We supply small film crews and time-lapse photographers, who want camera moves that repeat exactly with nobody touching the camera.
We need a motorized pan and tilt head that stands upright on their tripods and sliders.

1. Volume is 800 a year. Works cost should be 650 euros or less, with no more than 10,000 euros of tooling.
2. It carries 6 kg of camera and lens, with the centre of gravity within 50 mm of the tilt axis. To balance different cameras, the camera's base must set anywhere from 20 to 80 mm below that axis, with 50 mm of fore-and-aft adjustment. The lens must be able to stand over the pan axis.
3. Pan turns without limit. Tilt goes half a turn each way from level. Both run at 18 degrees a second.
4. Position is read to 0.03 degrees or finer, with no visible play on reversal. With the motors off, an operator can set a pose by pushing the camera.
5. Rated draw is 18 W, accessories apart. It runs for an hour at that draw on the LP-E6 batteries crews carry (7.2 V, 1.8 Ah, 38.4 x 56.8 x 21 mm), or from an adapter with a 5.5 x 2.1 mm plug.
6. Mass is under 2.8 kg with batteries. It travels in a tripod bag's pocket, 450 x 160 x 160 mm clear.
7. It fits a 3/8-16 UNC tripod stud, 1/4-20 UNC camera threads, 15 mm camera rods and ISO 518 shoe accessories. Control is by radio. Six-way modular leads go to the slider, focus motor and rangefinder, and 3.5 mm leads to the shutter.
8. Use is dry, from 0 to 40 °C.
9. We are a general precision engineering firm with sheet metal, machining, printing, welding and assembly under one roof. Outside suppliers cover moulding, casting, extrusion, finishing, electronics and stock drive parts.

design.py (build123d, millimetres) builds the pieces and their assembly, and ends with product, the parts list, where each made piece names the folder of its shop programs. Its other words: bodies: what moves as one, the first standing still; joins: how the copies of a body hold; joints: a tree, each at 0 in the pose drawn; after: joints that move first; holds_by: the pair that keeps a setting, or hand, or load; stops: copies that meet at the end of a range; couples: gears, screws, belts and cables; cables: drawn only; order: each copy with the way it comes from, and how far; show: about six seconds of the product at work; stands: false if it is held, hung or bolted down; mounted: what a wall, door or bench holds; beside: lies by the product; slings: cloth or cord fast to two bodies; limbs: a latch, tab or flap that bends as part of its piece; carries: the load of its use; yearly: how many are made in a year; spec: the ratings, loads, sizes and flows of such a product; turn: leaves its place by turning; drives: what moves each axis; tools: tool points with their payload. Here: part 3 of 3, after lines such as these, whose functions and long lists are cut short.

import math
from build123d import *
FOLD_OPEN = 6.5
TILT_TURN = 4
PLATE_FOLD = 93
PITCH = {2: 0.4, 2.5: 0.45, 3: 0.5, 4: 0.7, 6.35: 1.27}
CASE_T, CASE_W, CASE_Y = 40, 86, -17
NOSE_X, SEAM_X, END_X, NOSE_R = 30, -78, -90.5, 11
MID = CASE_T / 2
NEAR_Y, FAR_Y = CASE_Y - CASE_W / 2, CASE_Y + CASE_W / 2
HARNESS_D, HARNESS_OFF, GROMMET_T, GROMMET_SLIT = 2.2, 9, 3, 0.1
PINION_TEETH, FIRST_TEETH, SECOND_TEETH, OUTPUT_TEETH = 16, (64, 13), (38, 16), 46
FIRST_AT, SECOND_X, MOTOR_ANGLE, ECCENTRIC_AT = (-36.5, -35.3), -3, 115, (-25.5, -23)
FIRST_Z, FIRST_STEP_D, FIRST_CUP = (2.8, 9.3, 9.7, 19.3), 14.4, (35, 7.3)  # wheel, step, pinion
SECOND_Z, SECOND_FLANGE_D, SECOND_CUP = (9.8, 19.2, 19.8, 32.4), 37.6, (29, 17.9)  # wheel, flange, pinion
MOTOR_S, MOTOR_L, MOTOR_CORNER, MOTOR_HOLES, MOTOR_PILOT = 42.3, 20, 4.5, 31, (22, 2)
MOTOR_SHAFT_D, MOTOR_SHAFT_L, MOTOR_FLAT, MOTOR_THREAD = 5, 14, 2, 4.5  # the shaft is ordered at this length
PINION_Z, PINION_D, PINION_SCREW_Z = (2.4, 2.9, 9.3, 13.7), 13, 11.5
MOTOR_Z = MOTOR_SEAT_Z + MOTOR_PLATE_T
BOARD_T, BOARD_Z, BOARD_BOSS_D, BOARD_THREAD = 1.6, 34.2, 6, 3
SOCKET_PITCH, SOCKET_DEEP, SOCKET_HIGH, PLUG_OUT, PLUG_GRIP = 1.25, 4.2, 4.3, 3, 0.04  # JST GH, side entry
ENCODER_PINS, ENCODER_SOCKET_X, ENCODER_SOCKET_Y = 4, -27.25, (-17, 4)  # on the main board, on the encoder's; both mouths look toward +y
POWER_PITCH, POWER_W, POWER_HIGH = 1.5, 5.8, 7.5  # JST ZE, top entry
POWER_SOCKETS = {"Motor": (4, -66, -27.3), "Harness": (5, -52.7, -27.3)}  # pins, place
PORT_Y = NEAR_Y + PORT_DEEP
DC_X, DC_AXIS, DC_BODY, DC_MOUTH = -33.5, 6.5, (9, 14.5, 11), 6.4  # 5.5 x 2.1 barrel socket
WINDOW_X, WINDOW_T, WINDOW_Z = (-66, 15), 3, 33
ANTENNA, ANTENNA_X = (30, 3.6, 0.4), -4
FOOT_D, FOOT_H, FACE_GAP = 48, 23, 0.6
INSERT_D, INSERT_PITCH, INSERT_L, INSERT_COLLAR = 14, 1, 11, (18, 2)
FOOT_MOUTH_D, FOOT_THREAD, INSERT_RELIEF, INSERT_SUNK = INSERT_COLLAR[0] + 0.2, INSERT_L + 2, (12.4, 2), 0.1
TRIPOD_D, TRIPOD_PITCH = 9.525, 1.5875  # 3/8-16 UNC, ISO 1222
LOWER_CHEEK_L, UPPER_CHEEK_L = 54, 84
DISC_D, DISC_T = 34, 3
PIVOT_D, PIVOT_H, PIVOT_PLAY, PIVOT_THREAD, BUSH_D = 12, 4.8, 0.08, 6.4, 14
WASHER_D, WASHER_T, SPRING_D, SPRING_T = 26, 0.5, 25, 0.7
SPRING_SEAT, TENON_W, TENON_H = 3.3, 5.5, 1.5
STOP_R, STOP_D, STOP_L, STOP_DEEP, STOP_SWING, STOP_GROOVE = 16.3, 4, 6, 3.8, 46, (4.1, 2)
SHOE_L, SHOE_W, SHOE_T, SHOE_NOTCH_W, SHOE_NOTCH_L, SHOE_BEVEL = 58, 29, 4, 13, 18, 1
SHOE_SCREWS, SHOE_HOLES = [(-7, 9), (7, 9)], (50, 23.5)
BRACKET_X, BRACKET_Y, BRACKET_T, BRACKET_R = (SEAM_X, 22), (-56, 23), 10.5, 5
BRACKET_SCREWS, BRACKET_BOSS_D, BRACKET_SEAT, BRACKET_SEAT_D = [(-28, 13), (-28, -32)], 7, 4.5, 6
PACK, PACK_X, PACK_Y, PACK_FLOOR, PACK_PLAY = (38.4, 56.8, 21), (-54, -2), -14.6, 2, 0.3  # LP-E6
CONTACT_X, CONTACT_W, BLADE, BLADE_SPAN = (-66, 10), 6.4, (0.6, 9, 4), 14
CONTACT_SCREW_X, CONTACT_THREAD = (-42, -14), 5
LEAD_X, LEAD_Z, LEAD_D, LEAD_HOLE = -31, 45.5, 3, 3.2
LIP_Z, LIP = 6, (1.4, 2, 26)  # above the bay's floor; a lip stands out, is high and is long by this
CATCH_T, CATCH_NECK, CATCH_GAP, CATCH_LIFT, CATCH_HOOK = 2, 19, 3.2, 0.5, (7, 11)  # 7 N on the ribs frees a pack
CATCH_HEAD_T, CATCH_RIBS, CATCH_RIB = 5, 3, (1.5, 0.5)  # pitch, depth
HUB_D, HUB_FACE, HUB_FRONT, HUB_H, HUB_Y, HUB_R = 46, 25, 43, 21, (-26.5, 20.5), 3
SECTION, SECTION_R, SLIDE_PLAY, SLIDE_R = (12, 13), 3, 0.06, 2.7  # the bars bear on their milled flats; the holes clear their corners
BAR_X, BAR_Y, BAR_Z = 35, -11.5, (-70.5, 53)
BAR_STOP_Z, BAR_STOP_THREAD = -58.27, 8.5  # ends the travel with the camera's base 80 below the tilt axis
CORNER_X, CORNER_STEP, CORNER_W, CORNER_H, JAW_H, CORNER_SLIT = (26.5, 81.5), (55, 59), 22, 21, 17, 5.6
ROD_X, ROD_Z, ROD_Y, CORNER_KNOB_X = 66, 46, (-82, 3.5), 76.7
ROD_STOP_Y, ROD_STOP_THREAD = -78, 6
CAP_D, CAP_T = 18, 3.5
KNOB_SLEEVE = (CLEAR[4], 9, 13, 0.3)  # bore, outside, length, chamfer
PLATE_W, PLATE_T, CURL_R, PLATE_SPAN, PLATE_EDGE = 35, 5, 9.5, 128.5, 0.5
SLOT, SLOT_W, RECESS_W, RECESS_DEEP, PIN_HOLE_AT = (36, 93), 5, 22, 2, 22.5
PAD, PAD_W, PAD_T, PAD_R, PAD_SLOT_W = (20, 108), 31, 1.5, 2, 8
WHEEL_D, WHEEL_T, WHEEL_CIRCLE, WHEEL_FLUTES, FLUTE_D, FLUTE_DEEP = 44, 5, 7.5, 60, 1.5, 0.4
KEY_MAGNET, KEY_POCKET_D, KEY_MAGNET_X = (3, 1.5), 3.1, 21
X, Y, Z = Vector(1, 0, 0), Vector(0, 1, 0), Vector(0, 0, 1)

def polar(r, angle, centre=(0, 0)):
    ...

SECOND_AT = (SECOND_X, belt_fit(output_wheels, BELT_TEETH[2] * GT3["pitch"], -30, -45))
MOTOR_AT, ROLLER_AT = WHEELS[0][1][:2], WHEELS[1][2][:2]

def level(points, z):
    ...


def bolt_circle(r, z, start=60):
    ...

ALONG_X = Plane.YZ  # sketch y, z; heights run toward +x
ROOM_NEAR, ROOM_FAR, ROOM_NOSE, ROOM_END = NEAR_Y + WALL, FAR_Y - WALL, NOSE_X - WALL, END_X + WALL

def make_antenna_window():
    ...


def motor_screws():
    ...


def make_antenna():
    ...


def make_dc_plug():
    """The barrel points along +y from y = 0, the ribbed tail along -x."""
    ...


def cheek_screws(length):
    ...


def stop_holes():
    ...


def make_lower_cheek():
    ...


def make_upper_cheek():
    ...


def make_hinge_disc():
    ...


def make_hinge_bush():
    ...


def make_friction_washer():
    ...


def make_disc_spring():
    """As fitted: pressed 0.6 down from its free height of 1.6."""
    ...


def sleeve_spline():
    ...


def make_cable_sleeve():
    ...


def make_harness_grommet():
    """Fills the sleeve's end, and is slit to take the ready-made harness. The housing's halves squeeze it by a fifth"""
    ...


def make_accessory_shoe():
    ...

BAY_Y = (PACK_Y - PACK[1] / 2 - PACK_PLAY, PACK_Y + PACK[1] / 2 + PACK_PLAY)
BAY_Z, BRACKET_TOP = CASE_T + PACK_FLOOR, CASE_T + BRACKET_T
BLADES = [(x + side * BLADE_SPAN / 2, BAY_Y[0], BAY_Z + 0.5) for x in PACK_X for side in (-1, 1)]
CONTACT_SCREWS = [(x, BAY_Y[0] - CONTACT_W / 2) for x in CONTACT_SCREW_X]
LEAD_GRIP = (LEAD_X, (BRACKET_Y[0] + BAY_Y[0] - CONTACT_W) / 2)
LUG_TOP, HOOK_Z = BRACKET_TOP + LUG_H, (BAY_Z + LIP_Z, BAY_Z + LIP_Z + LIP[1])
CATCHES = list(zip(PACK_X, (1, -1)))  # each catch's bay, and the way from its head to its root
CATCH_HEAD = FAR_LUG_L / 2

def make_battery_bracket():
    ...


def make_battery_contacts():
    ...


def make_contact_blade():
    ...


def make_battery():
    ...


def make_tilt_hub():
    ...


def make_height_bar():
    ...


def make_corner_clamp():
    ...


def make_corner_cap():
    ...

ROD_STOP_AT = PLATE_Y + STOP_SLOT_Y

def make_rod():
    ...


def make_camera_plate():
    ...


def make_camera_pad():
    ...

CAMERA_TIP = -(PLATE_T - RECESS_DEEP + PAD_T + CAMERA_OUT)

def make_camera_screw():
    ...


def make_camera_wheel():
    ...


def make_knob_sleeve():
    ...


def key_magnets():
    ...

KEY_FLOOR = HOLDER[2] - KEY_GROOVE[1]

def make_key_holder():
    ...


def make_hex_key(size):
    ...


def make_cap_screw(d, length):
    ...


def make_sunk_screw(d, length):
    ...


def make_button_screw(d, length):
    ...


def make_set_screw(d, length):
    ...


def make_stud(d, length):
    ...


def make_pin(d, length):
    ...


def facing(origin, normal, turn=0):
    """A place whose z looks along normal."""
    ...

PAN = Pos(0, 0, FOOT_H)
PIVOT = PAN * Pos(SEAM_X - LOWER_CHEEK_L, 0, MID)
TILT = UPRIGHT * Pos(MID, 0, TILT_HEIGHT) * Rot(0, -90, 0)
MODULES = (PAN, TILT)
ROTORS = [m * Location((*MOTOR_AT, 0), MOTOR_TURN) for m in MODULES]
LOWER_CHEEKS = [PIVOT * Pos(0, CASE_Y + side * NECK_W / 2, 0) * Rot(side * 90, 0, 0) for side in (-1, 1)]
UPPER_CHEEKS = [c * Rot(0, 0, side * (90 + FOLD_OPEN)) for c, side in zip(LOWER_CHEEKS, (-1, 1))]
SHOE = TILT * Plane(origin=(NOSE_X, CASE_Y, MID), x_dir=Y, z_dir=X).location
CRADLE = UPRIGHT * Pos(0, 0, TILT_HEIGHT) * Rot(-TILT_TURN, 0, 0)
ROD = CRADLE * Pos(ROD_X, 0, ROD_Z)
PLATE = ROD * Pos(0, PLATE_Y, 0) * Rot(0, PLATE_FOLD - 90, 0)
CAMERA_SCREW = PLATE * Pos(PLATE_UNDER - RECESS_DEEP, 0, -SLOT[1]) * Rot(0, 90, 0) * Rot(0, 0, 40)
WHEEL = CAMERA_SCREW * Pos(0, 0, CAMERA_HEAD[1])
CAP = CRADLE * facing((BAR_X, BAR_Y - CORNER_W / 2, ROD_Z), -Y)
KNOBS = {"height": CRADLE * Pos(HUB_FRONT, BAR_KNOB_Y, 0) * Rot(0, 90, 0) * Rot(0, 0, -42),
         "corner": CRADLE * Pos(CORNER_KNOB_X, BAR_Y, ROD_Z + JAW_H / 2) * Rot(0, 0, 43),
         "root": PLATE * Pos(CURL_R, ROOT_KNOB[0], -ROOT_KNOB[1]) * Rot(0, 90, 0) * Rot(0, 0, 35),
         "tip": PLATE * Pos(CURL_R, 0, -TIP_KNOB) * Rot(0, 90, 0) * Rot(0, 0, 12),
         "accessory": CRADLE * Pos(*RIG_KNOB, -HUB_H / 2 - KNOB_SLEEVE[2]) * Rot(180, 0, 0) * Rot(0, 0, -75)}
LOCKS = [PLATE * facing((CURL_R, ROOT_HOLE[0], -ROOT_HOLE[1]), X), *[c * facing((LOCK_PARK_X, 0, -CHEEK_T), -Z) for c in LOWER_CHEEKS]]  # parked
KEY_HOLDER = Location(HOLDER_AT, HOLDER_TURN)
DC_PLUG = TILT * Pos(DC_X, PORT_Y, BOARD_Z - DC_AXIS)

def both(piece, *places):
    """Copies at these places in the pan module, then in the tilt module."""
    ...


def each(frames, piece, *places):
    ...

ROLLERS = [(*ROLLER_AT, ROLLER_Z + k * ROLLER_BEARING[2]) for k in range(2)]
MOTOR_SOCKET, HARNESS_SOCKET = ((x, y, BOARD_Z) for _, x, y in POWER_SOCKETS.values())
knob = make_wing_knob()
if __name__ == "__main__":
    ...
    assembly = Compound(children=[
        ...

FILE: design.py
        PAN * Pos(0, FAR_Y, 0) * Rot(90, 0, 0) * make_antenna_window(),  # Antenna window-1
        PAN * Pos(ANTENNA_X, FAR_Y - WINDOW_T, WINDOW_Z + 0.4 + ANTENNA[1] / 2) * Rot(90, 0, 0) * make_antenna(),  # Antenna-1
        *each(LOWER_CHEEKS, make_lower_cheek()),  # Lower cheek
        *each(UPPER_CHEEKS, make_upper_cheek()),  # Upper cheek
        *each([c * facing(p, -Z) for cheeks, length in ((LOWER_CHEEKS, LOWER_CHEEK_L), (UPPER_CHEEKS, UPPER_CHEEK_L)) for c in cheeks for p in cheek_screws(length)], make_sunk_screw(3, 12)),  # Cheek screw
        *each([c * Pos(*at, -STOP_DEEP) for c, at in zip(LOWER_CHEEKS, stop_holes()[::-1])], make_pin(STOP_D, STOP_L)),  # Hinge stop pin
        *each(UPPER_CHEEKS, make_hinge_bush(), (0, 0, WASHER_T + 0.05)),  # Hinge bush
        *each(LOWER_CHEEKS, make_friction_washer(), (0, 0, 0), (0, 0, SPRING_SEAT)),  # Friction washer
        *each(LOWER_CHEEKS, make_disc_spring(), (0, 0, SPRING_SEAT + WASHER_T)),  # Disc spring
        *each(LOWER_CHEEKS, make_hinge_disc(), (0, 0, PIVOT_H)),  # Hinge disc
        *each(LOWER_CHEEKS, make_sunk_screw(3, 10), (0, 0, PIVOT_H + DISC_T)),  # Hinge screw
        PIVOT * Pos(0, CASE_Y, 0) * make_cable_sleeve(),  # Braided sleeve-1
        *both(make_harness_grommet(), Pos(END_X, CASE_Y, MID) * ALONG_X.location),  # Harness grommet
        SHOE * make_accessory_shoe(),  # Accessory shoe-1
        *each([SHOE], make_sunk_screw(2.5, 10), *level(SHOE_SCREWS, SHOE_T)),  # Shoe screw
        TILT * make_battery_bracket(),  # Battery bracket-1
        *each([TILT], make_cap_screw(3, 8), *level(BRACKET_SCREWS, CASE_T + BRACKET_SEAT)),  # Bracket screw
        TILT * make_battery_contacts(),  # Battery contacts-1
        *each([TILT], make_contact_blade(), *BLADES),  # Contact blade
        *each([TILT], make_sunk_screw(2, 6), *[facing(p, -Z) for p in level(CONTACT_SCREWS, CASE_T)]),  # Contact screw
        *each([TILT], make_battery(), *[(x, PACK_Y - PACK_PLAY, BAY_Z) for x in PACK_X]),  # Battery
        TILT * facing((*LEAD_GRIP, LEAD_Z - LEAD_D / 2 - 3.9), -Z) * make_set_screw(3, 4),  # Cord grip screw-1
        DC_PLUG * make_dc_plug(),  # DC plug-1
        CRADLE * make_tilt_hub(),  # Tilt hub-1
        CRADLE * Pos(BAR_X, BAR_Y, 0) * make_height_bar(),  # Height bar-1
        CRADLE * facing((BAR_X, BAR_Y + SECTION[1] / 2, BAR_STOP_Z), Y) * make_cap_screw(3, 8),  # Bar stop screw-1
        CRADLE * make_corner_clamp(),  # Corner clamp-1
        CAP * make_corner_cap(),  # Corner cap-1
        CAP * Pos(0, 0, CAP_T) * make_sunk_screw(4, 16),  # Corner screw-1
        ROD * make_rod(),  # Rod-1
        ROD * facing((SECTION[0] / 2, ROD_STOP_AT, 0), X) * make_cap_screw(4, 10),  # Plate stop screw-1
        ROD * facing((0, ROD_STOP_Y, -SECTION[1] / 2), -Z) * make_button_screw(2.5, 5),  # Rod stop screw-1
        PLATE * make_camera_plate(),  # Camera plate-1
        *each(LOCKS, make_button_screw(4, 10)),  # Lock screw
        PLATE * ALONG_X.offset(-CURL_R - PAD_T).location * make_camera_pad(),  # Camera pad-1
        CAMERA_SCREW * make_camera_screw(),  # Camera screw-1
        WHEEL * make_camera_wheel(),  # Camera wheel-1
        *each([WHEEL], make_sunk_screw(2, 8), *bolt_circle(WHEEL_CIRCLE, WHEEL_T)),  # Wheel screw
        *each(KNOBS.values(), knob),  # Wing knob
        *each([KNOBS["height"] * Pos(0, 0, 10), KNOBS["corner"] * Pos(0, 0, 8.5)], make_set_screw(4, 25)),  # Short stud
        *each([KNOBS["root"], KNOBS["tip"]], make_set_screw(4, 30), (0, 0, 11.5)),  # Plate stud
        KNOBS["accessory"] * Pos(0, 0, 8) * make_stud(4, 40),  # Long stud-1
        KNOBS["accessory"] * Pos(0, 0, -KNOB_SLEEVE[2]) * make_knob_sleeve(),  # Knob sleeve-1
        KEY_HOLDER * make_key_holder(),  # Key holder-1
        *each([KEY_HOLDER], make_pin(*KEY_MAGNET), *level(key_magnets(), KEY_FLOOR - KEY_MAGNET[1])),  # Key magnet
        KEY_HOLDER * Pos(0, 0, KEY_FLOOR + 1) * make_hex_key(2),  # Small hex key-1
        KEY_HOLDER * Pos(0, 0, KEY_FLOOR + 1.25) * make_hex_key(2.5),  # Large hex key-1
    ])


# ---------------------------------------------------------------- Product
def spot(frame, *point):
    return [round(v, 3) for v in (frame * Pos(*point)).position]


def way(frame, direction, length=1):
    return [round(length * (a - b), 5) for a, b in zip((frame * Pos(direction)).position, frame.position)]


def made(name, material="aluminium 6061-T6", finish="black anodised", **more):
    return {name: {"folder": name.lower().replace(" ", "_"), "material": material, "finish": finish, **more}}


def bought(what, *names, **more):
    return {name: {"bought": what, **more} for name in names}


def thread(male, d, start, end, pitch=None):
    return {"male": male, "d": d, "pitch": pitch or PITCH[d], "from": list(start), "to": list(end)}


def copies(name, count, group=0):
    """The names of a piece's copies in one module or on one side."""
    return [f"{name}-{group * count + k + 1}" for k in range(count)]


def put(names, frame=Location(), direction=Z, travel=45):
    return {"put": [names] if isinstance(names, str) else names, "from": way(frame, direction), "travel": travel}


def group(name, *steps):
    return {"group": name, "steps": [{"put": steps[0]["put"]}, *steps[1:]]}


def hinge(name, parent, frame, at=(0, 0, 0), axis=Z, moves=None, **more):
    return {"name": name, "type": "hinge", "on": parent, "moves": moves or name, "at": spot(frame, *at), "axis": way(frame, axis), **more}


AXES = ("pan", "tilt")
HOUSINGS = ("pan module", "upright")
MOTOR_NAME = "NEMA stepper motor 17, 42 x 20, D shaft 5 x 14, 1 A, 0.16 N m"
RATIO = FIRST_TEETH[0] / PINION_TEETH * SECOND_TEETH[0] / FIRST_TEETH[1] * OUTPUT_TEETH / SECOND_TEETH[1]
HOLDING = 0.16 * RATIO * 0.97**3  # N m at the output, after three belts; a stepper runs at 70% of that and pulls out at 90%
PAYLOAD = 6  # kg, camera and lens, balanced on the cradle's slides to within 50 mm of the tilt axis
STEEL = {"finish": "stainless steel"}
ROLLER_NAMES = ("lower roller", "upper roller")


def module_bodies(k):
    n = k + 1
    counts = {"Module base": 1, "Cover screw": 4, "Case dowel": 2, "Main bearing outer": 2, "Outer spacer": 1, "Bearing retainer": 1, "Retainer screw": 3, "Axle bearing outer": 2, "Yoke bearing outer": 2, "Yoke": 1, "Yoke screw": 2,
              "Yoke washer": 2, "Draw screw": 1, "Bridge": 1, "Bridge screw": 2, "Bridge dowel": 2, "Eccentric": 1, "Eccentric nut": 1, "Roller bearing inner": 2, "Motor plate": 1, "Motor plate screw": 3, "Motor": 1,
              "Motor screw": 4, "Motor belt": 1, "Middle belt": 1, "Output belt": 1, "Encoder board": 1, "Board screw": 7, "Motor socket": 1, "Motor plug": 1, "Harness socket": 1, "Harness plug": 1,
              "Encoder socket": 2, "Encoder plug": 2, "Cheek screw": 4, "Harness grommet": 1}
    turning = {"Spindle": 1, "Main bearing inner": 2, "Inner spacer": 1, "Drive dowel": 1, "Spindle screw": 1, "Output pulley": 1, "Pulley screw": 3, "Pulley dowel": 1, "Encoder magnet": 1}
    housing, output = ([c for name, count in table.items() for c in copies(name, count, k)] for table in (counts, turning))
    return housing, output, {f"{AXES[k]} second pulley": [f"Second pulley-{n}", f"Second axle-{n}", *copies("Yoke bearing inner", 2, k)],
                             f"{AXES[k]} first pulley": [f"First pulley-{n}", f"First axle-{n}", *copies("Axle bearing inner", 2, k)],
                             f"{AXES[k]} rotor": [f"Motor shaft-{n}", f"Motor pinion-{n}", f"Pinion screw-{n}"], **{f"{AXES[k]} {name}": [ring] for name, ring in zip(ROLLER_NAMES, copies("Roller bearing outer", 2, k))}}


def module_joints(k):
    places = (("second pulley", (*SECOND_AT, SECOND_Z[0])), ("first pulley", (*FIRST_AT, FIRST_Z[2])), ("rotor", (*MOTOR_AT, MOTOR_Z)), *zip(ROLLER_NAMES, ROLLERS))
    return [hinge(f"{AXES[k]} {name}", HOUSINGS[k], MODULES[k], at) for name, at in places]


def module_couples(k):
    n, axis = k + 1, AXES[k]
    return [{"follows": f"{axis} second pulley", "drive": axis, "between": [f"Second pulley-{n}", f"Output pulley-{n}"], "belt": f"Output belt-{n}"},
            {"follows": f"{axis} first pulley", "drive": f"{axis} second pulley", "between": [f"First pulley-{n}", f"Second pulley-{n}"], "belt": f"Middle belt-{n}"},
            {"follows": f"{axis} rotor", "drive": f"{axis} first pulley", "between": [f"Motor pinion-{n}", f"First pulley-{n}"], "belt": f"Motor belt-{n}"},
            *[{"follows": f"{axis} {name}", "drive": f"{axis} second pulley", "between": [ring, f"Second pulley-{n}"], "belt": f"Middle belt-{n}", "crossed": True}
              for name, ring in zip(ROLLER_NAMES, copies("Roller bearing outer", 2, k))]]


def module_joins(k):
    n, board, sockets = k + 1, ("Pan board-1", "Tilt board-1")[k], copies("Encoder socket", 2, k)
    pressed = [(f"Drive dowel-{n}", f"Spindle-{n}"), (f"Pulley dowel-{n}", f"Spindle-{n}"), *[(pin, f"Module base-{n}") for pin in copies("Case dowel", 2, k) + copies("Bridge dowel", 2, k)],
               (f"Motor plug-{n}", f"Motor socket-{n}"), (f"Harness plug-{n}", f"Harness socket-{n}"), *zip(copies("Encoder plug", 2, k), sockets)]
    soldered = [(f"Motor socket-{n}", board), (f"Harness socket-{n}", board), (sockets[0], board), (sockets[1], f"Encoder board-{n}"), *[(port, board) for port in PORTS[k]]]
    glued = [(f"First axle-{n}", f"First pulley-{n}"), (f"Second axle-{n}", f"Second pulley-{n}"), (f"Encoder magnet-{n}", f"Output pulley-{n}"), *[(ring, f"Eccentric-{n}") for ring in copies("Roller bearing inner", 2, k)],
             *[(ring, f"First axle-{n}") for ring in copies("Axle bearing inner", 2, k)], *[(ring, f"Second axle-{n}") for ring in copies("Yoke bearing inner", 2, k)]]
    return [[*pair, kind] for kind, pairs in (("press", pressed), ("solder", soldered), ("glue", glued)) for pair in pairs]

def module_steps(k):
    """The drive is built into the base, the boards into the cover."""
    n, m, axis = k + 1, MODULES[k], AXES[k]
    main, first, second, rollers = ([list(pair) for pair in zip(copies(f"{kind} bearing inner", 2, k), copies(f"{kind} bearing outer", 2, k))] for kind in ("Main", "Axle", "Yoke", "Roller"))
    sockets, plugs, screws = copies("Encoder socket", 2, k), copies("Encoder plug", 2, k), copies("Board screw", 7, k)
    # Each small bearing is slid on and bonded by its inner ring: to the collar, flush with the axle's end or, the yoke's upper one, to a depth stop. All three belts go on slack, and are tensioned last
    # The middle belt is too short to pass the flanges: it lies round both axles before the second pulley goes down into it and is bonded, with its collar on the bearing
    drive = group(f"{axis} drive", put(f"Module base-{n}"), put(copies("Case dowel", 2, k) + copies("Bridge dowel", 2, k), m),
                  put(main[1], m, -Z), put(f"Outer spacer-{n}", m, -Z), put(f"Inner spacer-{n}", m, -Z), put(main[0], m, -Z), put(f"Bearing retainer-{n}", m, -Z), put(copies("Retainer screw", 3, k), m, -Z),
                  group(f"{axis} spindle", put(f"Spindle-{n}"), put(f"Drive dowel-{n}", m, -Z), put(f"Pulley dowel-{n}", m)), put(f"@{axis} spindle", m, -Z),
                  group(f"{axis} first shaft", put(f"First pulley-{n}"), put(f"First axle-{n}", m), put(first[0], m, -Z), put(first[1], m)), put(f"@{axis} first shaft", m),
                  group(f"{axis} motor", put([f"Motor-{n}", f"Motor shaft-{n}"]), put(f"Motor pinion-{n}", m, -Z), put(f"Pinion screw-{n}", ROTORS[k], X, 30), put(f"Motor plate-{n}", m, -Z), put(copies("Motor screw", 4, k), m, -Z),
                        put(f"Motor belt-{n}", m, -Z)), put(f"@{axis} motor", m), put(copies("Motor plate screw", 3, k), m),
                  group(f"{axis} yoke", put(f"Second axle-{n}"), put(second[1], m, -Z), put(f"Yoke-{n}", m, -Z), put(second[0], m, -Z)),
                  put(f"@{axis} yoke", m), put(copies("Yoke washer", 2, k), m), put(copies("Yoke screw", 2, k), m), put(f"Draw screw-{n}", m, -Y), put(f"Middle belt-{n}", m), put(f"Second pulley-{n}", m),
                  group(f"{axis} bridge", put(f"Bridge-{n}"), put(f"Eccentric-{n}", m, -Z), put(rollers[1], m, -Z), put(rollers[0], m, -Z), put(f"Eccentric nut-{n}", m)),
                  put(f"@{axis} bridge", m), put(copies("Bridge screw", 2, k), m),
                  put(f"Output belt-{n}", m), put(f"Output pulley-{n}", m), put(copies("Pulley screw", 3, k), m), put(f"Encoder magnet-{n}", m))
    board, lid = ("Pan board-1", "Tilt board-1")[k], ("Pan cover-1", "Tilt cover-1")[k]
    slide = [way(m, Y, 1.5), way(m, X, 3.1 * k), way(m, -Z, 30)]
    window = [put("Antenna window-1", m, Y), put("Antenna-1", m, -Y, 10)] if k == 0 else []
    top = group(f"{axis} cover", put(lid), *window,
                group(f"{axis} board", put(board), put([f"Motor socket-{n}", f"Harness socket-{n}", sockets[0], *PORTS[k]], m, -Z)), {"put": [f"@{axis} board"], "path": [p for p in slide if any(p)]},
                group(f"{axis} encoder", put(f"Encoder board-{n}"), put(sockets[1], m, -Z)), put(f"@{axis} encoder", m, -Z), put(screws, m, -Z),
                {"put": plugs, "path": [way(m, Y, 4), way(m, -Z, 25)]}, put([f"Motor plug-{n}", f"Harness plug-{n}"], m, -Z, 25))
    return drive, top


def hinge_steps(k):
    n, c, washers = k + 1, LOWER_CHEEKS[k], copies("Friction washer", 2, k)
    return group(f"hinge side {n}", put(f"Lower cheek-{n}"), put([f"Hinge stop pin-{n}", washers[0]], c), group(f"upper side {n}", put(f"Upper cheek-{n}"), put(f"Hinge bush-{n}", c)), put(f"@upper side {n}", c),
                 put(washers[1], c), put(f"Disc spring-{n}", c), put(f"Hinge disc-{n}", c), put(f"Hinge screw-{n}", c))


def knob_steps(name):
    return group(f"{name} wing", put(KNOB_PARTS[name][0]), *[put(part, KNOBS[name], -Z, 50) for part in KNOB_PARTS[name][1:]]), put(f"@{name} wing", KNOBS[name], Z, 40)


def route(body, frame, *stations):
    return [[body, spot(frame, *at), way(frame, Vector(heading).normalized())] for at, heading in stations]


def plug_end(socket):
    return (*socket[:2], BOARD_Z - POWER_HIGH - PLUG_OUT)


def module_cables(k):
    """The motor's lead is 100 long and the encoder's 30, so that the plugs go in while the cover stands open beside the base."""
    x, y = MOTOR_AT[0] - MOTOR_S / 2, MOTOR_AT[1]
    motor = route(HOUSINGS[k], MODULES[k], ((x, y, 34), -X), ((-85.5, y - 8, 34.5), -Y), ((-85, y - 15, 27.5), -Z), ((-84, y - 8, 20.8), Y), ((-82.5, y - 1.5, 26.5), Z), ((-80.5, y - 8, 32), -Y),
                  ((-78.5, -21, 22), (0, -0.3, -1)), ((-73, -24, 15.5), (1, -0.5, 0)), (plug_end(MOTOR_SOCKET), Z))
    (near, far), z, r = (at + SOCKET_DEEP / 2 + PLUG_OUT for at in ENCODER_SOCKET_Y), BOARD_Z - SOCKET_HIGH / 2, 2.5
    bight = (((near, z), Y), ((near + 9, z - 2 * r), Y), ((far, z - 2 * r), Y), ((far + r, z - r), Z), ((far, z), -Y))
    encoder = {colour: route(HOUSINGS[k], MODULES[k], *[((ENCODER_SOCKET_X + (n - 1.5) * SOCKET_PITCH, *at), heading) for at, heading in bight]) for n, colour in enumerate(("red", "yellow", "blue", "black"))}
    return [{"d": 2, "finish": "red plastic", "through": motor}, *[{"d": 0.8, "finish": f"{colour} plastic", "through": core} for colour, core in encoder.items()]]


def harness():
    """Each tail is 130 long, and lies in two loose turns in its base."""
    r, y, fall = 7, CASE_Y - HARNESS_OFF, 1.8
    turns = [((*polar(r, 90 - 90 * q, (ROOM_END + r + 2, y - r)), MID - fall * q), (*polar(1, -90 * q), -0.16 * (0 < q < 8))) for q in range(9)]
    tail = [((ROOM_END + 2, y, MID), X), *turns, ((-64, y, 9.5), (1, 0, 0.5)), (plug_end(HARNESS_SOCKET), Z)]
    sleeve, middle = sleeve_spline(), PIVOT * Pos(0, y, 0)
    inside = [route(HOUSINGS[k < 6], middle, (sleeve @ (k / 10), sleeve % (k / 10)))[0] for k in range(11)]
    return route("upright", TILT, *[(at, -Vector(heading)) for at, heading in tail[::-1]]) + inside + route("pan module", PAN, *tail)


PORTS = (["Modular jack-1"], ["Modular jack-2", "Modular jack-3", "DC socket-1", "Trigger socket-1", "Trigger socket-2", "Power button-1"])
KNOB_PARTS = {"height": ["Wing knob-1", "Short stud-1"], "corner": ["Wing knob-2", "Short stud-2"], "root": ["Wing knob-3", "Plate stud-1"], "tip": ["Wing knob-4", "Plate stud-2"], "accessory": ["Wing knob-5", "Long stud-1", "Knob sleeve-1"]}
KNOB_ON = {"height": "hub", "corner": "bar", "root": "plate", "tip": "plate", "accessory": "hub"}
(PAN_HOUSING, PAN_OUTPUT, PAN_ROTORS), (TILT_HOUSING, TILT_OUTPUT, TILT_ROTORS) = module_bodies(0), module_bodies(1)
(PAN_DRIVE, PAN_TOP), (TILT_DRIVE, TILT_TOP) = module_steps(0), module_steps(1)
HOLDER_SET = ["Small hex key-1", "Large hex key-1", "Key holder-1", "Key magnet-1", "Key magnet-2"]
HEIGHT_RANGE = [HUB_H / 2 + CORNER_H / 2 - ROD_Z, -HUB_H / 2 - BAR_STOP_Z - 2.77]
ROD_RANGE = [BAR_Y + CORNER_W / 2 - ROD_Y[1], BAR_Y - CORNER_W / 2 - ROD_STOP_Y - 2.4]
LOOSE = 180  # half a turn frees a clamp
KNOB_TURNS = {"height": 22, "corner": 24, "root": 28, "tip": 28, "accessory": 28}  # until the stud is out

product = {
    "name": "Motorized pan and tilt camera head",
    "yearly": 800,
    "pieces": {
        **made("Foot", threads=[thread(False, INSERT_D, (0, 0, INSERT_COLLAR[1] - FOOT_H), (0, 0, FOOT_THREAD - FOOT_H), INSERT_PITCH)]),
        **made("Foot insert", "stainless steel 303", "stainless steel", threads=[thread(True, INSERT_D, (0, 0, INSERT_COLLAR[1] + INSERT_RELIEF[1]), (0, 0, INSERT_L), INSERT_PITCH), thread(False, TRIPOD_D, (0, 0, 0), (0, 0, INSERT_L), TRIPOD_PITCH)]),
        **{key: value for name in ("Module base", "Pan cover", "Tilt cover", "Lower cheek", "Upper cheek", "Hinge disc", "Accessory shoe", "Height bar", "Corner cap", "Rod",
                                   "Camera wheel", "Wing knob", "Knob sleeve", "Key holder", "Output pulley", "First pulley", "Second pulley") for key, value in made(name).items()},
        **{key: value for name in ("Bearing retainer", "Tilt hub", "Corner clamp", "Camera plate") for key, value in made(name, "aluminium 7075-T6").items()},  # screws bend these
        **{key: value for name in ("Inner spacer", "Outer spacer", "Yoke", "Bridge") for key, value in made(name, finish="aluminium").items()},
        **made("Motor plate", "aluminium 5052-H32", "aluminium"),
        **made("Spindle", "stainless steel 303", "stainless steel"),
        **made("Eccentric", "stainless steel 303", "stainless steel"),
        **made("Camera screw", "stainless steel 303", "stainless steel"),
        **made("Hinge bush", "phosphor bronze", "bronze"),
        **made("Friction washer", "phosphor bronze", "bronze"),
        **made("Battery bracket", "acetal (POM)", "black plastic"),
        **made("Antenna window", "ABS", "black plastic"),
        **made("Camera pad", "rubber", "black rubber"), **made("Harness grommet", "rubber", "black rubber"),
        **made("Pan board", "FR4", "green"), **made("Tilt board", "FR4", "green"), **made("Encoder board", "FR4", "green"),
        **bought(MOTOR_NAME, "Motor", material="laminated steel", finish="black paint", grams=136,
                 threads=[thread(False, 3, (x - MOTOR_AT[0], y - MOTOR_AT[1], 0), (x - MOTOR_AT[0], y - MOTOR_AT[1], MOTOR_THREAD)) for x, y in motor_screws()]),
        **bought(MOTOR_NAME, "Motor shaft", material="stainless steel 303", finish="ground steel", grams=4),
        **bought("timing pulley GT2, 16 teeth, 6 mm belt, bore 5, short hub", "Motor pinion", material="aluminium 6061", finish="aluminium", grams=2.3, threads=[thread(False, 2.5, (MOTOR_SHAFT_D / 2, 0, PINION_SCREW_Z), (PINION_D / 2, 0, PINION_SCREW_Z))]),
        **bought("timing belt 2MGT, 6 wide, endless, 166 long, 83 teeth, 40 N", "Motor belt", material="rubber", finish="black rubber", grams=1.3, flexible=True),
        **bought("timing belt HTD 3M, 9 wide, endless, 150 long, 50 teeth, 100 N", "Middle belt", material="rubber", finish="black rubber", grams=3, flexible=True),
        **bought("timing belt 3MGT, 12 wide, endless, 174 long, 58 teeth, 240 N", "Output belt", material="rubber", finish="black rubber", grams=4.8, flexible=True),
        **bought("BEARING 6804", "Main bearing inner", grams=6), **bought("BEARING 6804", "Main bearing outer", grams=12),
        **bought("BEARING 686", "Roller bearing inner", "Roller bearing outer"),
        **bought("flanged ball bearing F695ZZ, 5 x 13 x 4", "Axle bearing inner", material="bearing steel 100Cr6", finish="steel", grams=0.7),
        **bought("flanged ball bearing F695ZZ, 5 x 13 x 4", "Axle bearing outer", material="bearing steel 100Cr6", finish="steel", grams=2),
        **bought("flanged ball bearing F688ZZ, 8 x 16 x 5", "Yoke bearing inner", material="bearing steel 100Cr6", finish="steel", grams=1.4),
        **bought("flanged ball bearing F688ZZ, 8 x 16 x 5", "Yoke bearing outer", material="bearing steel 100Cr6", finish="steel", grams=3.2),
        **bought("MAGNET 6x2", "Encoder magnet"), **bought("MAGNET 3x1.5", "Key magnet"),
        **bought("ISO2338 2.5x8", "Case dowel"), **bought("ISO2338 3x6", "Drive dowel"), **bought("ISO2338 4x6", "Hinge stop pin"), **bought("ISO2338 2.5x6", "Pulley dowel", "Bridge dowel"),
        **bought("ground parallel pin ISO 2338, 5 h8 x 22", "First axle", material="steel", finish="ground steel"),
        **bought("ground parallel pin ISO 2338, 8 h8 x 28", "Second axle", material="steel", finish="ground steel"),
        **bought("ISO4762 M2.5x20", "Cover screw", **STEEL), **bought("ISO4762 M3x8", "Bracket screw", "Bar stop screw"), **bought("ISO4762 M3x10", "Yoke screw"), **bought("ISO4762 M4x12", "Spindle screw"), **bought("ISO4762 M4x10", "Plate stop screw", **STEEL),
        **bought("ISO10642 M2x6", "Retainer screw", "Contact screw"), **bought("ISO10642 M2x8", "Wheel screw", **STEEL), **bought("ISO10642 M2.5x8", "Pulley screw", **STEEL), **bought("ISO10642 M2.5x10", "Shoe screw", finish="blackened steel"),
        **bought("ISO10642 M3x10", "Hinge screw", **STEEL), **bought("ISO10642 M3x12", "Cheek screw", **STEEL), **bought("ISO10642 M4x16", "Corner screw", finish="blackened steel"),
        **bought("ISO7380 M2.5x5", "Rod stop screw", **STEEL), **bought("ISO7380 M3x6", "Motor screw", "Motor plate screw"), **bought("ISO7380 M3x8", "Bridge screw"), **bought("ISO7380 M4x10", "Lock screw"),
        **bought("ISO7045 M2x4", "Board screw"), **bought("ISO7045 M2.5x20", "Draw screw", finish="blackened steel"),
        **bought("ISO4026 M2.5x4", "Pinion screw"), **bought("ISO4026 M3x4", "Cord grip screw"), **bought("ISO4026 M4x25", "Short stud", **STEEL), **bought("ISO4026 M4x30", "Plate stud", **STEEL), **bought("ROD M4x40", "Long stud", **STEEL),
        **bought("ISO4032 M4", "Eccentric nut"), **bought("ISO7089 M3", "Yoke washer"),
        **bought("disc spring 25 x 12.2 x 0.7, free height 1.6, 570 N at 1.0", "Disc spring", material="spring steel 51CrV4", finish="phosphated, dark grey", grams=2.05),
        **bought("shielded modular jack 6P6C for boards, with two pegs, 30 V 1.5 A", "Modular jack", material="pbt", finish="nickel", inside="black plastic", grams=2.5),
        **bought("DC barrel socket 5.5 x 2.1 with round solder pins, 24 V 5 A", "DC socket", material="pbt", finish="black plastic", grams=1.7),
        **bought("stereo jack socket 3.5 mm with round solder pins, 30 V 0.5 A", "Trigger socket", material="pa6, glass-filled", finish="black plastic", grams=0.35),
        **bought("tact switch, side push, long actuator, 24 V 50 mA", "Power button", material="pa6, glass-filled", finish="black plastic", grams=0.3),
        **{key: value for name, (pins, *_) in POWER_SOCKETS.items() for kind in ("socket", "plug")
           for key, value in bought(f"JST ZE {pins}-way {kind}, top entry, latching, 100 V 2 A", f"{name} {kind}", material="pa6", finish="white plastic", grams=0.35).items()},
        **{key: value for kind in ("socket", "plug") for key, value in bought(f"JST GH {ENCODER_PINS}-way {kind}, latching, 50 V 1 A", f"Encoder {kind}", material="pa6", finish="white plastic", grams=0.2).items()},
        **bought("flexible 2.4 GHz antenna with coaxial lead", "Antenna", material="polyimide", finish="black plastic", grams=0.3),
        **bought("flat braided cable sleeve 30 wide, polyester", "Braided sleeve", material="fabric", finish="black fabric", grams=3, flexible=True),
        **bought("lithium-ion camera battery LP-E6, 7.2 V 1.8 Ah, with protection circuit and thermistor", "Battery", material="ABS", finish="black plastic", grams=78),
        **bought("twin LP-E6 battery contact strip, in series, 5 A", "Battery contacts", material="pbt", finish="black plastic", grams=6,
                 threads=[thread(False, 2, (*at, BAY_Z), (*at, BAY_Z + CONTACT_THREAD)) for at in CONTACT_SCREWS]),
        **bought("twin LP-E6 battery contact strip, in series, 5 A", "Contact blade", material="phosphor bronze", finish="gold", grams=0.1),
        **bought("angled DC plug 5.5 x 2.1, moulded on its lead, 24 V 5 A", "DC plug", material="PVC", finish="black plastic", grams=4),
        **bought("hexagon key, 2 mm", "Small hex key", material="tool steel", finish="nickel"), **bought("hexagon key, 2.5 mm", "Large hex key", material="tool steel", finish="nickel"),
    },
    "bodies": {
        "foot": ["Foot-1", "Foot insert-1", *PAN_OUTPUT],
        "pan module": [*PAN_HOUSING, "Pan cover-1", "Pan board-1", *PORTS[0], "Antenna window-1", "Antenna-1", "Braided sleeve-1", *copies("Friction washer", 4), "Lock screw-2", "Lock screw-3",
                       *[c for name in ("Lower cheek", "Hinge stop pin", "Disc spring", "Hinge disc", "Hinge screw") for c in copies(name, 2)]],
        "upright": [*TILT_HOUSING, "Tilt cover-1", "Tilt board-1", *PORTS[1], "Accessory shoe-1", "Battery bracket-1", "Battery contacts-1", *copies("Contact blade", 4), "Cord grip screw-1", "DC plug-1",
                    *[c for name in ("Upper cheek", "Hinge bush", "Shoe screw", "Bracket screw", "Contact screw", "Battery") for c in copies(name, 2)]],
        "hub": ["Tilt hub-1", *TILT_OUTPUT],
        "bar": ["Height bar-1", "Bar stop screw-1", "Corner clamp-1", "Corner cap-1", "Corner screw-1"],
        "rod": ["Rod-1", "Plate stop screw-1", "Rod stop screw-1"],
        "plate": ["Camera plate-1", "Camera pad-1", "Lock screw-1"],
        "camera screw": ["Camera screw-1", "Camera wheel-1", *copies("Wheel screw", 3)],
        **PAN_ROTORS, **TILT_ROTORS, **{f"{name} knob": parts for name, parts in KNOB_PARTS.items()},
    },
    "joins": [
        *module_joins(0), *module_joins(1),
        *[[f"Hinge bush-{n}", f"Upper cheek-{n}", "press"] for n in (1, 2)], *[[f"Hinge stop pin-{n}", f"Lower cheek-{n}", "press"] for n in (1, 2)],
        *[[parts[1], parts[0], "glue"] for parts in KNOB_PARTS.values()],
        ["Antenna window-1", "Pan cover-1", "glue"], ["Antenna-1", "Antenna window-1", "glue"], ["Camera pad-1", "Camera plate-1", "glue"],
        *[[blade, "Battery contacts-1", "press"] for blade in copies("Contact blade", 4)], ["DC plug-1", "DC socket-1", "press"],
        *[[pack, "Battery bracket-1", "snap"] for pack in copies("Battery", 2)],
        *[[f"Key magnet-{n}", "Key holder-1", "glue"] for n in (1, 2)], ["Small hex key-1", "Key magnet-1", "magnet"], ["Large hex key-1", "Key magnet-2", "magnet"],
    ],
    "joints": [
        hinge("pan", "foot", PAN, axis=-Z, moves="pan module"),
        # The camera's weight stands on the fold's stop and on the plate's stop. The fold's friction comes from the disc springs, and holds only the empty upright
        hinge("fold", "pan module", PIVOT, (0, CASE_Y, 0), -Y, "upright", range=[-FOLD_OPEN, 90 - FOLD_OPEN], holds_by=["Friction washer-1", "Upper cheek-1"]),
        hinge("tilt", "upright", TILT, moves="hub", range=[-TILT_TURN, 360 - TILT_TURN]),
        {"name": "height", "type": "slide", "on": "hub", "moves": "bar", "at": spot(CRADLE, BAR_X, BAR_Y, 0), "axis": way(CRADLE, Z), "range": HEIGHT_RANGE,
         "after": {"height knob": LOOSE}, "holds_by": ["Tilt hub-1", "Height bar-1"]},
        {"name": "reach", "type": "slide", "on": "bar", "moves": "rod", "at": spot(ROD, 0, BAR_Y, 0), "axis": way(ROD, Y), "range": ROD_RANGE, "after": {"corner knob": LOOSE}, "holds_by": ["Corner clamp-1", "Rod-1"]},
        hinge("plate", "rod", PLATE, axis=-Y, range=[0, PLATE_FOLD], after={"root knob": LOOSE}, holds_by=["Camera plate-1", "Rod-1"]),
        {"name": "camera screw", "type": "turn-slide", "on": "plate", "moves": "camera screw", "at": spot(CAMERA_SCREW, 0, 0, 0), "axis": way(PLATE, Z), "about": way(PLATE, X),
         "range": {"slide": [0, SLOT[1] - SLOT[0]]}, "holds_by": "hand"},
        *[hinge(f"{name} knob", KNOB_ON[name], frame, type="screw", pitch=PITCH[4], range=[0, KNOB_TURNS[name] * 360], comes_out=True) for name, frame in KNOBS.items()],
        *module_joints(0), *module_joints(1),
    ],
    "stops": [
        {"joint": "fold", "at": -FOLD_OPEN, "between": ["Upper cheek-1", "Lower cheek-1"]}, {"joint": "fold", "at": 90 - FOLD_OPEN, "between": ["Upper cheek-1", "Hinge stop pin-1"]},
        {"joint": "height", "at": HEIGHT_RANGE[0], "between": ["Corner clamp-1", "Tilt hub-1"]}, {"joint": "height", "at": HEIGHT_RANGE[1], "between": ["Bar stop screw-1", "Tilt hub-1"]},
        {"joint": "reach", "at": ROD_RANGE[0], "between": ["Camera plate-1", "Corner clamp-1"]}, {"joint": "reach", "at": ROD_RANGE[1], "between": ["Rod stop screw-1", "Corner clamp-1"]},
        {"joint": "plate", "at": PLATE_FOLD, "between": ["Camera plate-1", "Plate stop screw-1"]},
    ],
    "couples": module_couples(0) + module_couples(1),
    "limbs": [{"name": name, "of": "Battery bracket-1", "box": [[min(ends), BAY_Y[1] - LIP[0] - 0.1, CASE_T], [max(ends), BAY_Y[1] + CATCH_HEAD_T + 0.1, LUG_TOP]],
               "at": spot(TILT, ends[0], BAY_Y[1] + CATCH_T / 2, BAY_Z), "axis": way(TILT, -side * Z), "range": [0, 5]}
              for name, (x, side) in zip(("lower catch", "upper catch"), CATCHES) for ends in [(x + side * (CATCH_NECK - CATCH_GAP / 2), x - side * (CATCH_HEAD + 0.1))]],
    "slings": [["Braided sleeve-1", "pan module", "upright"]],
    "drives": [{"joint": axis, "by": [f"Motor-{n}", f"Motor shaft-{n}"], "rated": round(0.7 * HOLDING, 1), "peak": round(0.9 * HOLDING, 1), "speed": 18, "brake": False} for n, axis in enumerate(AXES, 1)],
    "tools": [{"on": "Camera screw-1", "at": spot(CAMERA_SCREW, 0, 0, CAMERA_TIP), "payload_kg": PAYLOAD}],
    "carries": [{"on": ["Camera plate-1"], "newtons": round(9.81 * PAYLOAD)}],
    # Supply: two LP-E6 packs in series, 12 to 16.8 V, 2.3 A at most with a focus motor, by the lead into the DC socket; on the tilt board a 4 A fuse, a reverse diode, a surge clamp and the power transistor.
    # Rails, all behind that transistor: the packs' voltage for the tilt and focus drivers, by a 1.5 A fuse and the harness for the pan board, by a 0.2 A resettable fuse for the rangefinder;
    # 3.3 V, 35 mA, from a regulator on each board.
    # Tilt motor, 1.4 A peak a phase through 2 A contacts: driver on the tilt board, by its own lead. Pan motor: the same on the pan board. Focus motor (accessory): driver on the tilt board, upper modular jack.
    # Each driver has its own enable, and its controller sets its current: at rest the pan is off and the tilt has what its encoder shows it to need, a third for a balanced camera, about 0.15 A from the packs.
    # Encoders: 3.3 V and I2C from the board beside them, by a four-core lead. Antenna: coaxial lead to the socket on the pan board's radio module.
    # Power button: turns the transistor on, and the controller keeps it on; pressed again, the head lowers the camera and cuts its own supply, drives and all. No brakes, no fans.
    "cables": [
        {"d": LEAD_D, "finish": "black rubber", "through": route("upright", TILT, ((DC_X - 21, PORT_Y - 9.5, BOARD_Z - DC_AXIS), -X), ((-68, -68.5, 26.5), -X), ((-79, -69, 33), Z), ((-68, -68, 42), (1, 0.1, 0.4)),
                                                                 ((-42, -67, 46), X), ((LEAD_X, BRACKET_Y[0] - 1, LEAD_Z), Y), ((LEAD_X, BAY_Y[0] - CONTACT_W, LEAD_Z), Y))},
        {"d": HARNESS_D, "finish": "black rubber", "through": harness()},
        *module_cables(0), *module_cables(1),
        {"d": 1.1, "finish": "grey plastic", "through": route("pan module", PAN, ((-24, -30, 31.5), -X), ((-31.2, -20, 28.4), Y), ((-31.2, 8, 28.4), Y), ((-22, 17, 33.5), (1, 0.3, 0.2)), ((-10, FAR_Y - WINDOW_T - ANTENNA[2], 35), Y))},
    ],
    "order": [
        PAN_DRIVE, {"put": ["@pan drive"]},
        # The ready-made harness is drawn through the sleeve and laid in the slit grommets. Its plugs and the motors' go in while each cover stands open beside its base
        group("harness", put("Braided sleeve-1"), *[put(f"Harness grommet-{n}", module, X, 10) for n, module in enumerate(MODULES, 1)]), put("@harness"), PAN_TOP, put("@pan cover"), put(copies("Cover screw", 4)),
        TILT_DRIVE, put("@tilt drive", TILT, -Z), TILT_TOP, put("@tilt cover", TILT), put(copies("Cover screw", 4, 1), TILT),
        *[step for k, side in enumerate((-Y, Y)) for step in (hinge_steps(k), put(f"@hinge side {k + 1}", direction=side), put(copies("Cheek screw", 2, k) + copies("Cheek screw", 2, k + 2) + [f"Lock screw-{k + 2}"], direction=side))],
        put("Foot-1", direction=-Z), put("Spindle screw-1", direction=-Z), put("Foot insert-1", direction=-Z),
        put("Accessory shoe-1", SHOE), put(copies("Shoe screw", 2), SHOE),
        group("bracket", put("Battery bracket-1"), put(["Battery contacts-1", *copies("Contact blade", 4)], TILT), put([*copies("Contact screw", 2), "Cord grip screw-1"], TILT, -Z)),
        put("@bracket", TILT), put(copies("Bracket screw", 2), TILT), put("DC plug-1", TILT, -Y),
        {**put(copies("Battery", 2), TILT, Vector(0, 1, 0.5).normalized()), "turn": {"at": spot(TILT, 0, BAY_Y[0], HOOK_Z[1]), "axis": way(TILT, X), "angle": 15}},  # toe first
        put("Tilt hub-1", CRADLE, X), put("Spindle screw-2", CRADLE, X), *knob_steps("height"), *knob_steps("accessory"),
        group("arm", put("Corner clamp-1"), put("Height bar-1", CRADLE, -Z), put("Corner cap-1", CAP), put("Corner screw-1", CAP), put("Rod-1", CRADLE, Y, 100), put("Rod stop screw-1", CRADLE, -Z, 20), *knob_steps("corner")),
        put("@arm", CRADLE, Z, 100), put("Bar stop screw-1", CRADLE, Y),
        group("carrier", put("Camera plate-1"), put("Camera pad-1", PLATE, -X), {"put": ["Camera screw-1"], "path": [way(PLATE, Z, SLOT[1] - SLOT[0]), way(PLATE, X, 25)]},
              {"put": ["Camera wheel-1"], "path": [way(PLATE, Z, 25), way(PLATE, X, 25)]}, put(copies("Wheel screw", 3), PLATE, X), put("Lock screw-1", PLATE, X), *knob_steps("root"), *knob_steps("tip")),
        put("@carrier", CRADLE, Y, 60), put("Plate stop screw-1", CRADLE, X),
        put("Key holder-1", direction=-Y), put(copies("Key magnet", 2), travel=10), put(["Small hex key-1", "Large hex key-1"], travel=10),
    ],
    "show": [
        {"move": {"fold": -FOLD_OPEN, "root knob": LOOSE, "height knob": LOOSE}, "seconds": 0.4},
        {"move": {"plate": PLATE_FOLD}, "seconds": 0.8},
        {"move": {"tilt": 180 - TILT_TURN, "height": 20, "camera screw.slide": 27}, "seconds": 1.3},
        {"move": {"root knob": 0, "height knob": 0}, "seconds": 0.4},
        {"move": {"pan": 100, "tilt": 215}, "seconds": 1.2},
        {"move": {"pan": -100, "tilt": 140}, "seconds": 1.8},
        {"move": {"pan": 0, "tilt": 180 - TILT_TURN}, "seconds": 1},
    ],
    "stands": False, "mounted": ["Foot-1"], "beside": HOLDER_SET,
    "spec": {"grams": 2160, "volts": 14.4, "watts": 18,  # an estimate: about 2 kg, and two packs
             "mates": [["Foot insert-1", "3/8-16"], ["Camera screw-1", "1/4-20"]]},
}
